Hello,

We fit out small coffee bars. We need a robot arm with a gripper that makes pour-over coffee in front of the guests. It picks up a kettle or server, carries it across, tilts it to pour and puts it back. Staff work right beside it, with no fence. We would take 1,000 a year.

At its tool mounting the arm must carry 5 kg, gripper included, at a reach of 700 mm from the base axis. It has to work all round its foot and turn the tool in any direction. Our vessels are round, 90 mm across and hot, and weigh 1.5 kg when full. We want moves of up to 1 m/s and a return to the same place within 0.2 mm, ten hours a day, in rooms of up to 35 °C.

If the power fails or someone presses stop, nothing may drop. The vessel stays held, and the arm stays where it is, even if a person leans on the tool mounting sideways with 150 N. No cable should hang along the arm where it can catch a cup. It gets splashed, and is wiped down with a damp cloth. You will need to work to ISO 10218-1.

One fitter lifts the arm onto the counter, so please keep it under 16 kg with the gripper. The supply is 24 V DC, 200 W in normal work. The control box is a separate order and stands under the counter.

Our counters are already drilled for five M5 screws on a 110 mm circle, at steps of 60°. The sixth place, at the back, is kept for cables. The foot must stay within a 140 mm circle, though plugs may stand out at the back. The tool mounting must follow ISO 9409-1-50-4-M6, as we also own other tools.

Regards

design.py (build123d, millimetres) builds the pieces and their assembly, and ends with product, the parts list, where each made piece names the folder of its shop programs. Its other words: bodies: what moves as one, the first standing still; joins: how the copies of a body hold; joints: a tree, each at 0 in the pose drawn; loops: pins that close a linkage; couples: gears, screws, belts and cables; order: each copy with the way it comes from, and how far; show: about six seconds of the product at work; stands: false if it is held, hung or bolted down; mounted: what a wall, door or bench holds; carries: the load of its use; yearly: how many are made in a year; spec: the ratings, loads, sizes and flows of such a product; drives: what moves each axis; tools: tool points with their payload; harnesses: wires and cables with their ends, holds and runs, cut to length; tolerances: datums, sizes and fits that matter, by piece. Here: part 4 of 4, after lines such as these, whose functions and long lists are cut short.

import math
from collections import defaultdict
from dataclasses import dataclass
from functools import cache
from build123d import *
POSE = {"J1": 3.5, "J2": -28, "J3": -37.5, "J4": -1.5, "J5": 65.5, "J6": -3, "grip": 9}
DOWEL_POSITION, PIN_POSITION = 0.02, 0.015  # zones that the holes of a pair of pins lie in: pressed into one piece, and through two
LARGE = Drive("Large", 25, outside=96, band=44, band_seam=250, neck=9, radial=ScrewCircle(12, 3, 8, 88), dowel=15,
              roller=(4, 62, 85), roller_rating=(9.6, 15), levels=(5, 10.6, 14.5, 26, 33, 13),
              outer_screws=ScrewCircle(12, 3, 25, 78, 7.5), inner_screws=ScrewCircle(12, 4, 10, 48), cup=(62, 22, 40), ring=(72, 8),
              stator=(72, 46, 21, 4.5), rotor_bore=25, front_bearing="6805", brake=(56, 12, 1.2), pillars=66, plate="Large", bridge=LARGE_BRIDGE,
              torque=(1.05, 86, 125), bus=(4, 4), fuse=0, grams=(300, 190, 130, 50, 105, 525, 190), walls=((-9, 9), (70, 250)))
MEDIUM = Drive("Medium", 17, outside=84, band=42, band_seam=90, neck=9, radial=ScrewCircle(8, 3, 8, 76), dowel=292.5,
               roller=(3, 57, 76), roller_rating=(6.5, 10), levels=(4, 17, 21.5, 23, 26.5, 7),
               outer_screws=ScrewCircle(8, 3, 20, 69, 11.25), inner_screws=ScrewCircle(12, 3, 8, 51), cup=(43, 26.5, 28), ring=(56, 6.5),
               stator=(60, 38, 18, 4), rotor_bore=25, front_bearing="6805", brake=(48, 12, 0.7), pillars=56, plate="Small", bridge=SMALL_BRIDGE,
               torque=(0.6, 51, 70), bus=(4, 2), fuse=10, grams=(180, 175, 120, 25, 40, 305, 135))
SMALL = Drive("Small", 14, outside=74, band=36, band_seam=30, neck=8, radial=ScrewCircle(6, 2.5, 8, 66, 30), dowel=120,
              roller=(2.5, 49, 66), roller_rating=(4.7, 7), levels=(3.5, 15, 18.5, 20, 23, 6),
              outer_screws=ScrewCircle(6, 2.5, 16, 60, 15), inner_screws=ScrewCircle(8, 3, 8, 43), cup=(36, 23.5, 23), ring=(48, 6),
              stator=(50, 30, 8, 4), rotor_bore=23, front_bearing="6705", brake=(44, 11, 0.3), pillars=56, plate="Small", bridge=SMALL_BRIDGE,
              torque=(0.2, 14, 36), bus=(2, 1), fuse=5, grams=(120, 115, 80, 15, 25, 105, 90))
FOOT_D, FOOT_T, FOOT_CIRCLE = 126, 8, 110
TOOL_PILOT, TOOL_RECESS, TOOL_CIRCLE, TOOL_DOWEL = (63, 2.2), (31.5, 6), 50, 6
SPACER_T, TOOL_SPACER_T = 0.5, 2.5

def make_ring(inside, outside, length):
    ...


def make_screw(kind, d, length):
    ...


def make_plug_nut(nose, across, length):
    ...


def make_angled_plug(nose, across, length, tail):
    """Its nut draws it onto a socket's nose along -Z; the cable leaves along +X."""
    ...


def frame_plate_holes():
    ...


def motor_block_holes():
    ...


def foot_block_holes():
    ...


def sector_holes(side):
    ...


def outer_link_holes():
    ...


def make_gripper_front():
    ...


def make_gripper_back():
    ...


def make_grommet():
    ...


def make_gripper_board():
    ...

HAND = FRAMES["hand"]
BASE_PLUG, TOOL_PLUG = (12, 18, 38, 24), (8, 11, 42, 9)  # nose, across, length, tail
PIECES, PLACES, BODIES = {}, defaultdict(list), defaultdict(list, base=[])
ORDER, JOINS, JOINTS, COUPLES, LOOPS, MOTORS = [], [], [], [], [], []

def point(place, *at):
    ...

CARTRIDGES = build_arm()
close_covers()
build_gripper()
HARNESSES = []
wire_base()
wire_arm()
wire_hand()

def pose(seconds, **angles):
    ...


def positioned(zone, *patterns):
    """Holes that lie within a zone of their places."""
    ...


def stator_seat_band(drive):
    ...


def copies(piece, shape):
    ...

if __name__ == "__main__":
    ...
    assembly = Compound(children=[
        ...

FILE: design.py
        *copies("Board spacer", make_ring(2.7, 6, SPACER_T)),  # Board spacer
        *copies("Gripper board", make_gripper_board()),  # Gripper board
        *copies("Cap screw M2.5x4", make_screw("Cap", 2.5, 4)),  # Cap screw M2.5x4
        *copies("Gripper back", make_gripper_back()),  # Gripper back
        *copies("Grommet", make_grommet()),  # Grommet
        *copies("Gripper front", make_gripper_front()),  # Gripper front
        *copies("Button screw M6x10", make_screw("Button", 6, 10)),  # Button screw M6x10
        *copies("Tool plug nut", make_plug_nut(*TOOL_PLUG[:3])),  # Tool plug nut
        *copies("Tool plug", make_angled_plug(*TOOL_PLUG)),  # Tool plug
    ])

product = {
    "name": "Six-axis collaborative arm with coffee gripper",
    "yearly": 1000,
    "pieces": PIECES,
    "bodies": BODIES,
    "joins": JOINS,
    "joints": JOINTS,
    "loops": LOOPS,
    "couples": COUPLES,
    "drives": MOTORS,
    # The arm is rated at its flange, and for less further out: between the jaws J5 bears 3.3 kg, twice a full kettle.
    "tools": [{"on": "Tool flange-1", "at": point(HAND, 0, 0, 0), "payload_kg": 5}],
    "carries": [{"on": ["Tool flange-1"], "newtons": 50}],
    "tolerances": {
        **{f"{drive.name} carrier": stator_seat_band(drive) for drive in (LARGE, MEDIUM, SMALL)},
        "Frame plate": positioned(DOWEL_POSITION, frame_plate_holes()[1]),
        "Motor block": positioned(DOWEL_POSITION, motor_block_holes()[1]),
        "Foot block": positioned(DOWEL_POSITION, foot_block_holes()[1]),
        "Outer link": positioned(PIN_POSITION, *outer_link_holes()),
        "Right sector": positioned(PIN_POSITION, *sector_holes(1)),
        "Left sector": positioned(PIN_POSITION, *sector_holes(-1))},
    "harnesses": HARNESSES,
    "order": ORDER,
    "show": [
        pose(1.5, J1=55, J2=20, J3=-40, J4=0, J5=-70, J6=0, grip=42),
        pose(0.7, J2=28, J3=-54, J5=-64),
        pose(0.5, grip=-3),
        pose(1.3, J1=-20, J2=5, J3=-52, J4=35, J5=-48, J6=-25),
        pose(1.0, J6=45),
        pose(0.7, J6=-25),
        pose(1.5, **POSE)],
    "stands": False,
    "mounted": ["Base-1"],  # by five M5 screws, which belong to the counter and aren't drawn
    "spec": {
        "grams": 12200 + 820 + 120,
        "volts": 24,
        "watts": 200,
        "loads": [{"on": "Tool flange-1", "newtons": 150, "way": [1, 0, 0]}],  # a push against the brakes
        "mates": [["Tool flange-1", f"PCD {TOOL_CIRCLE}"], ["Base-1", f"PCD {FOOT_CIRCLE}"]]},
}
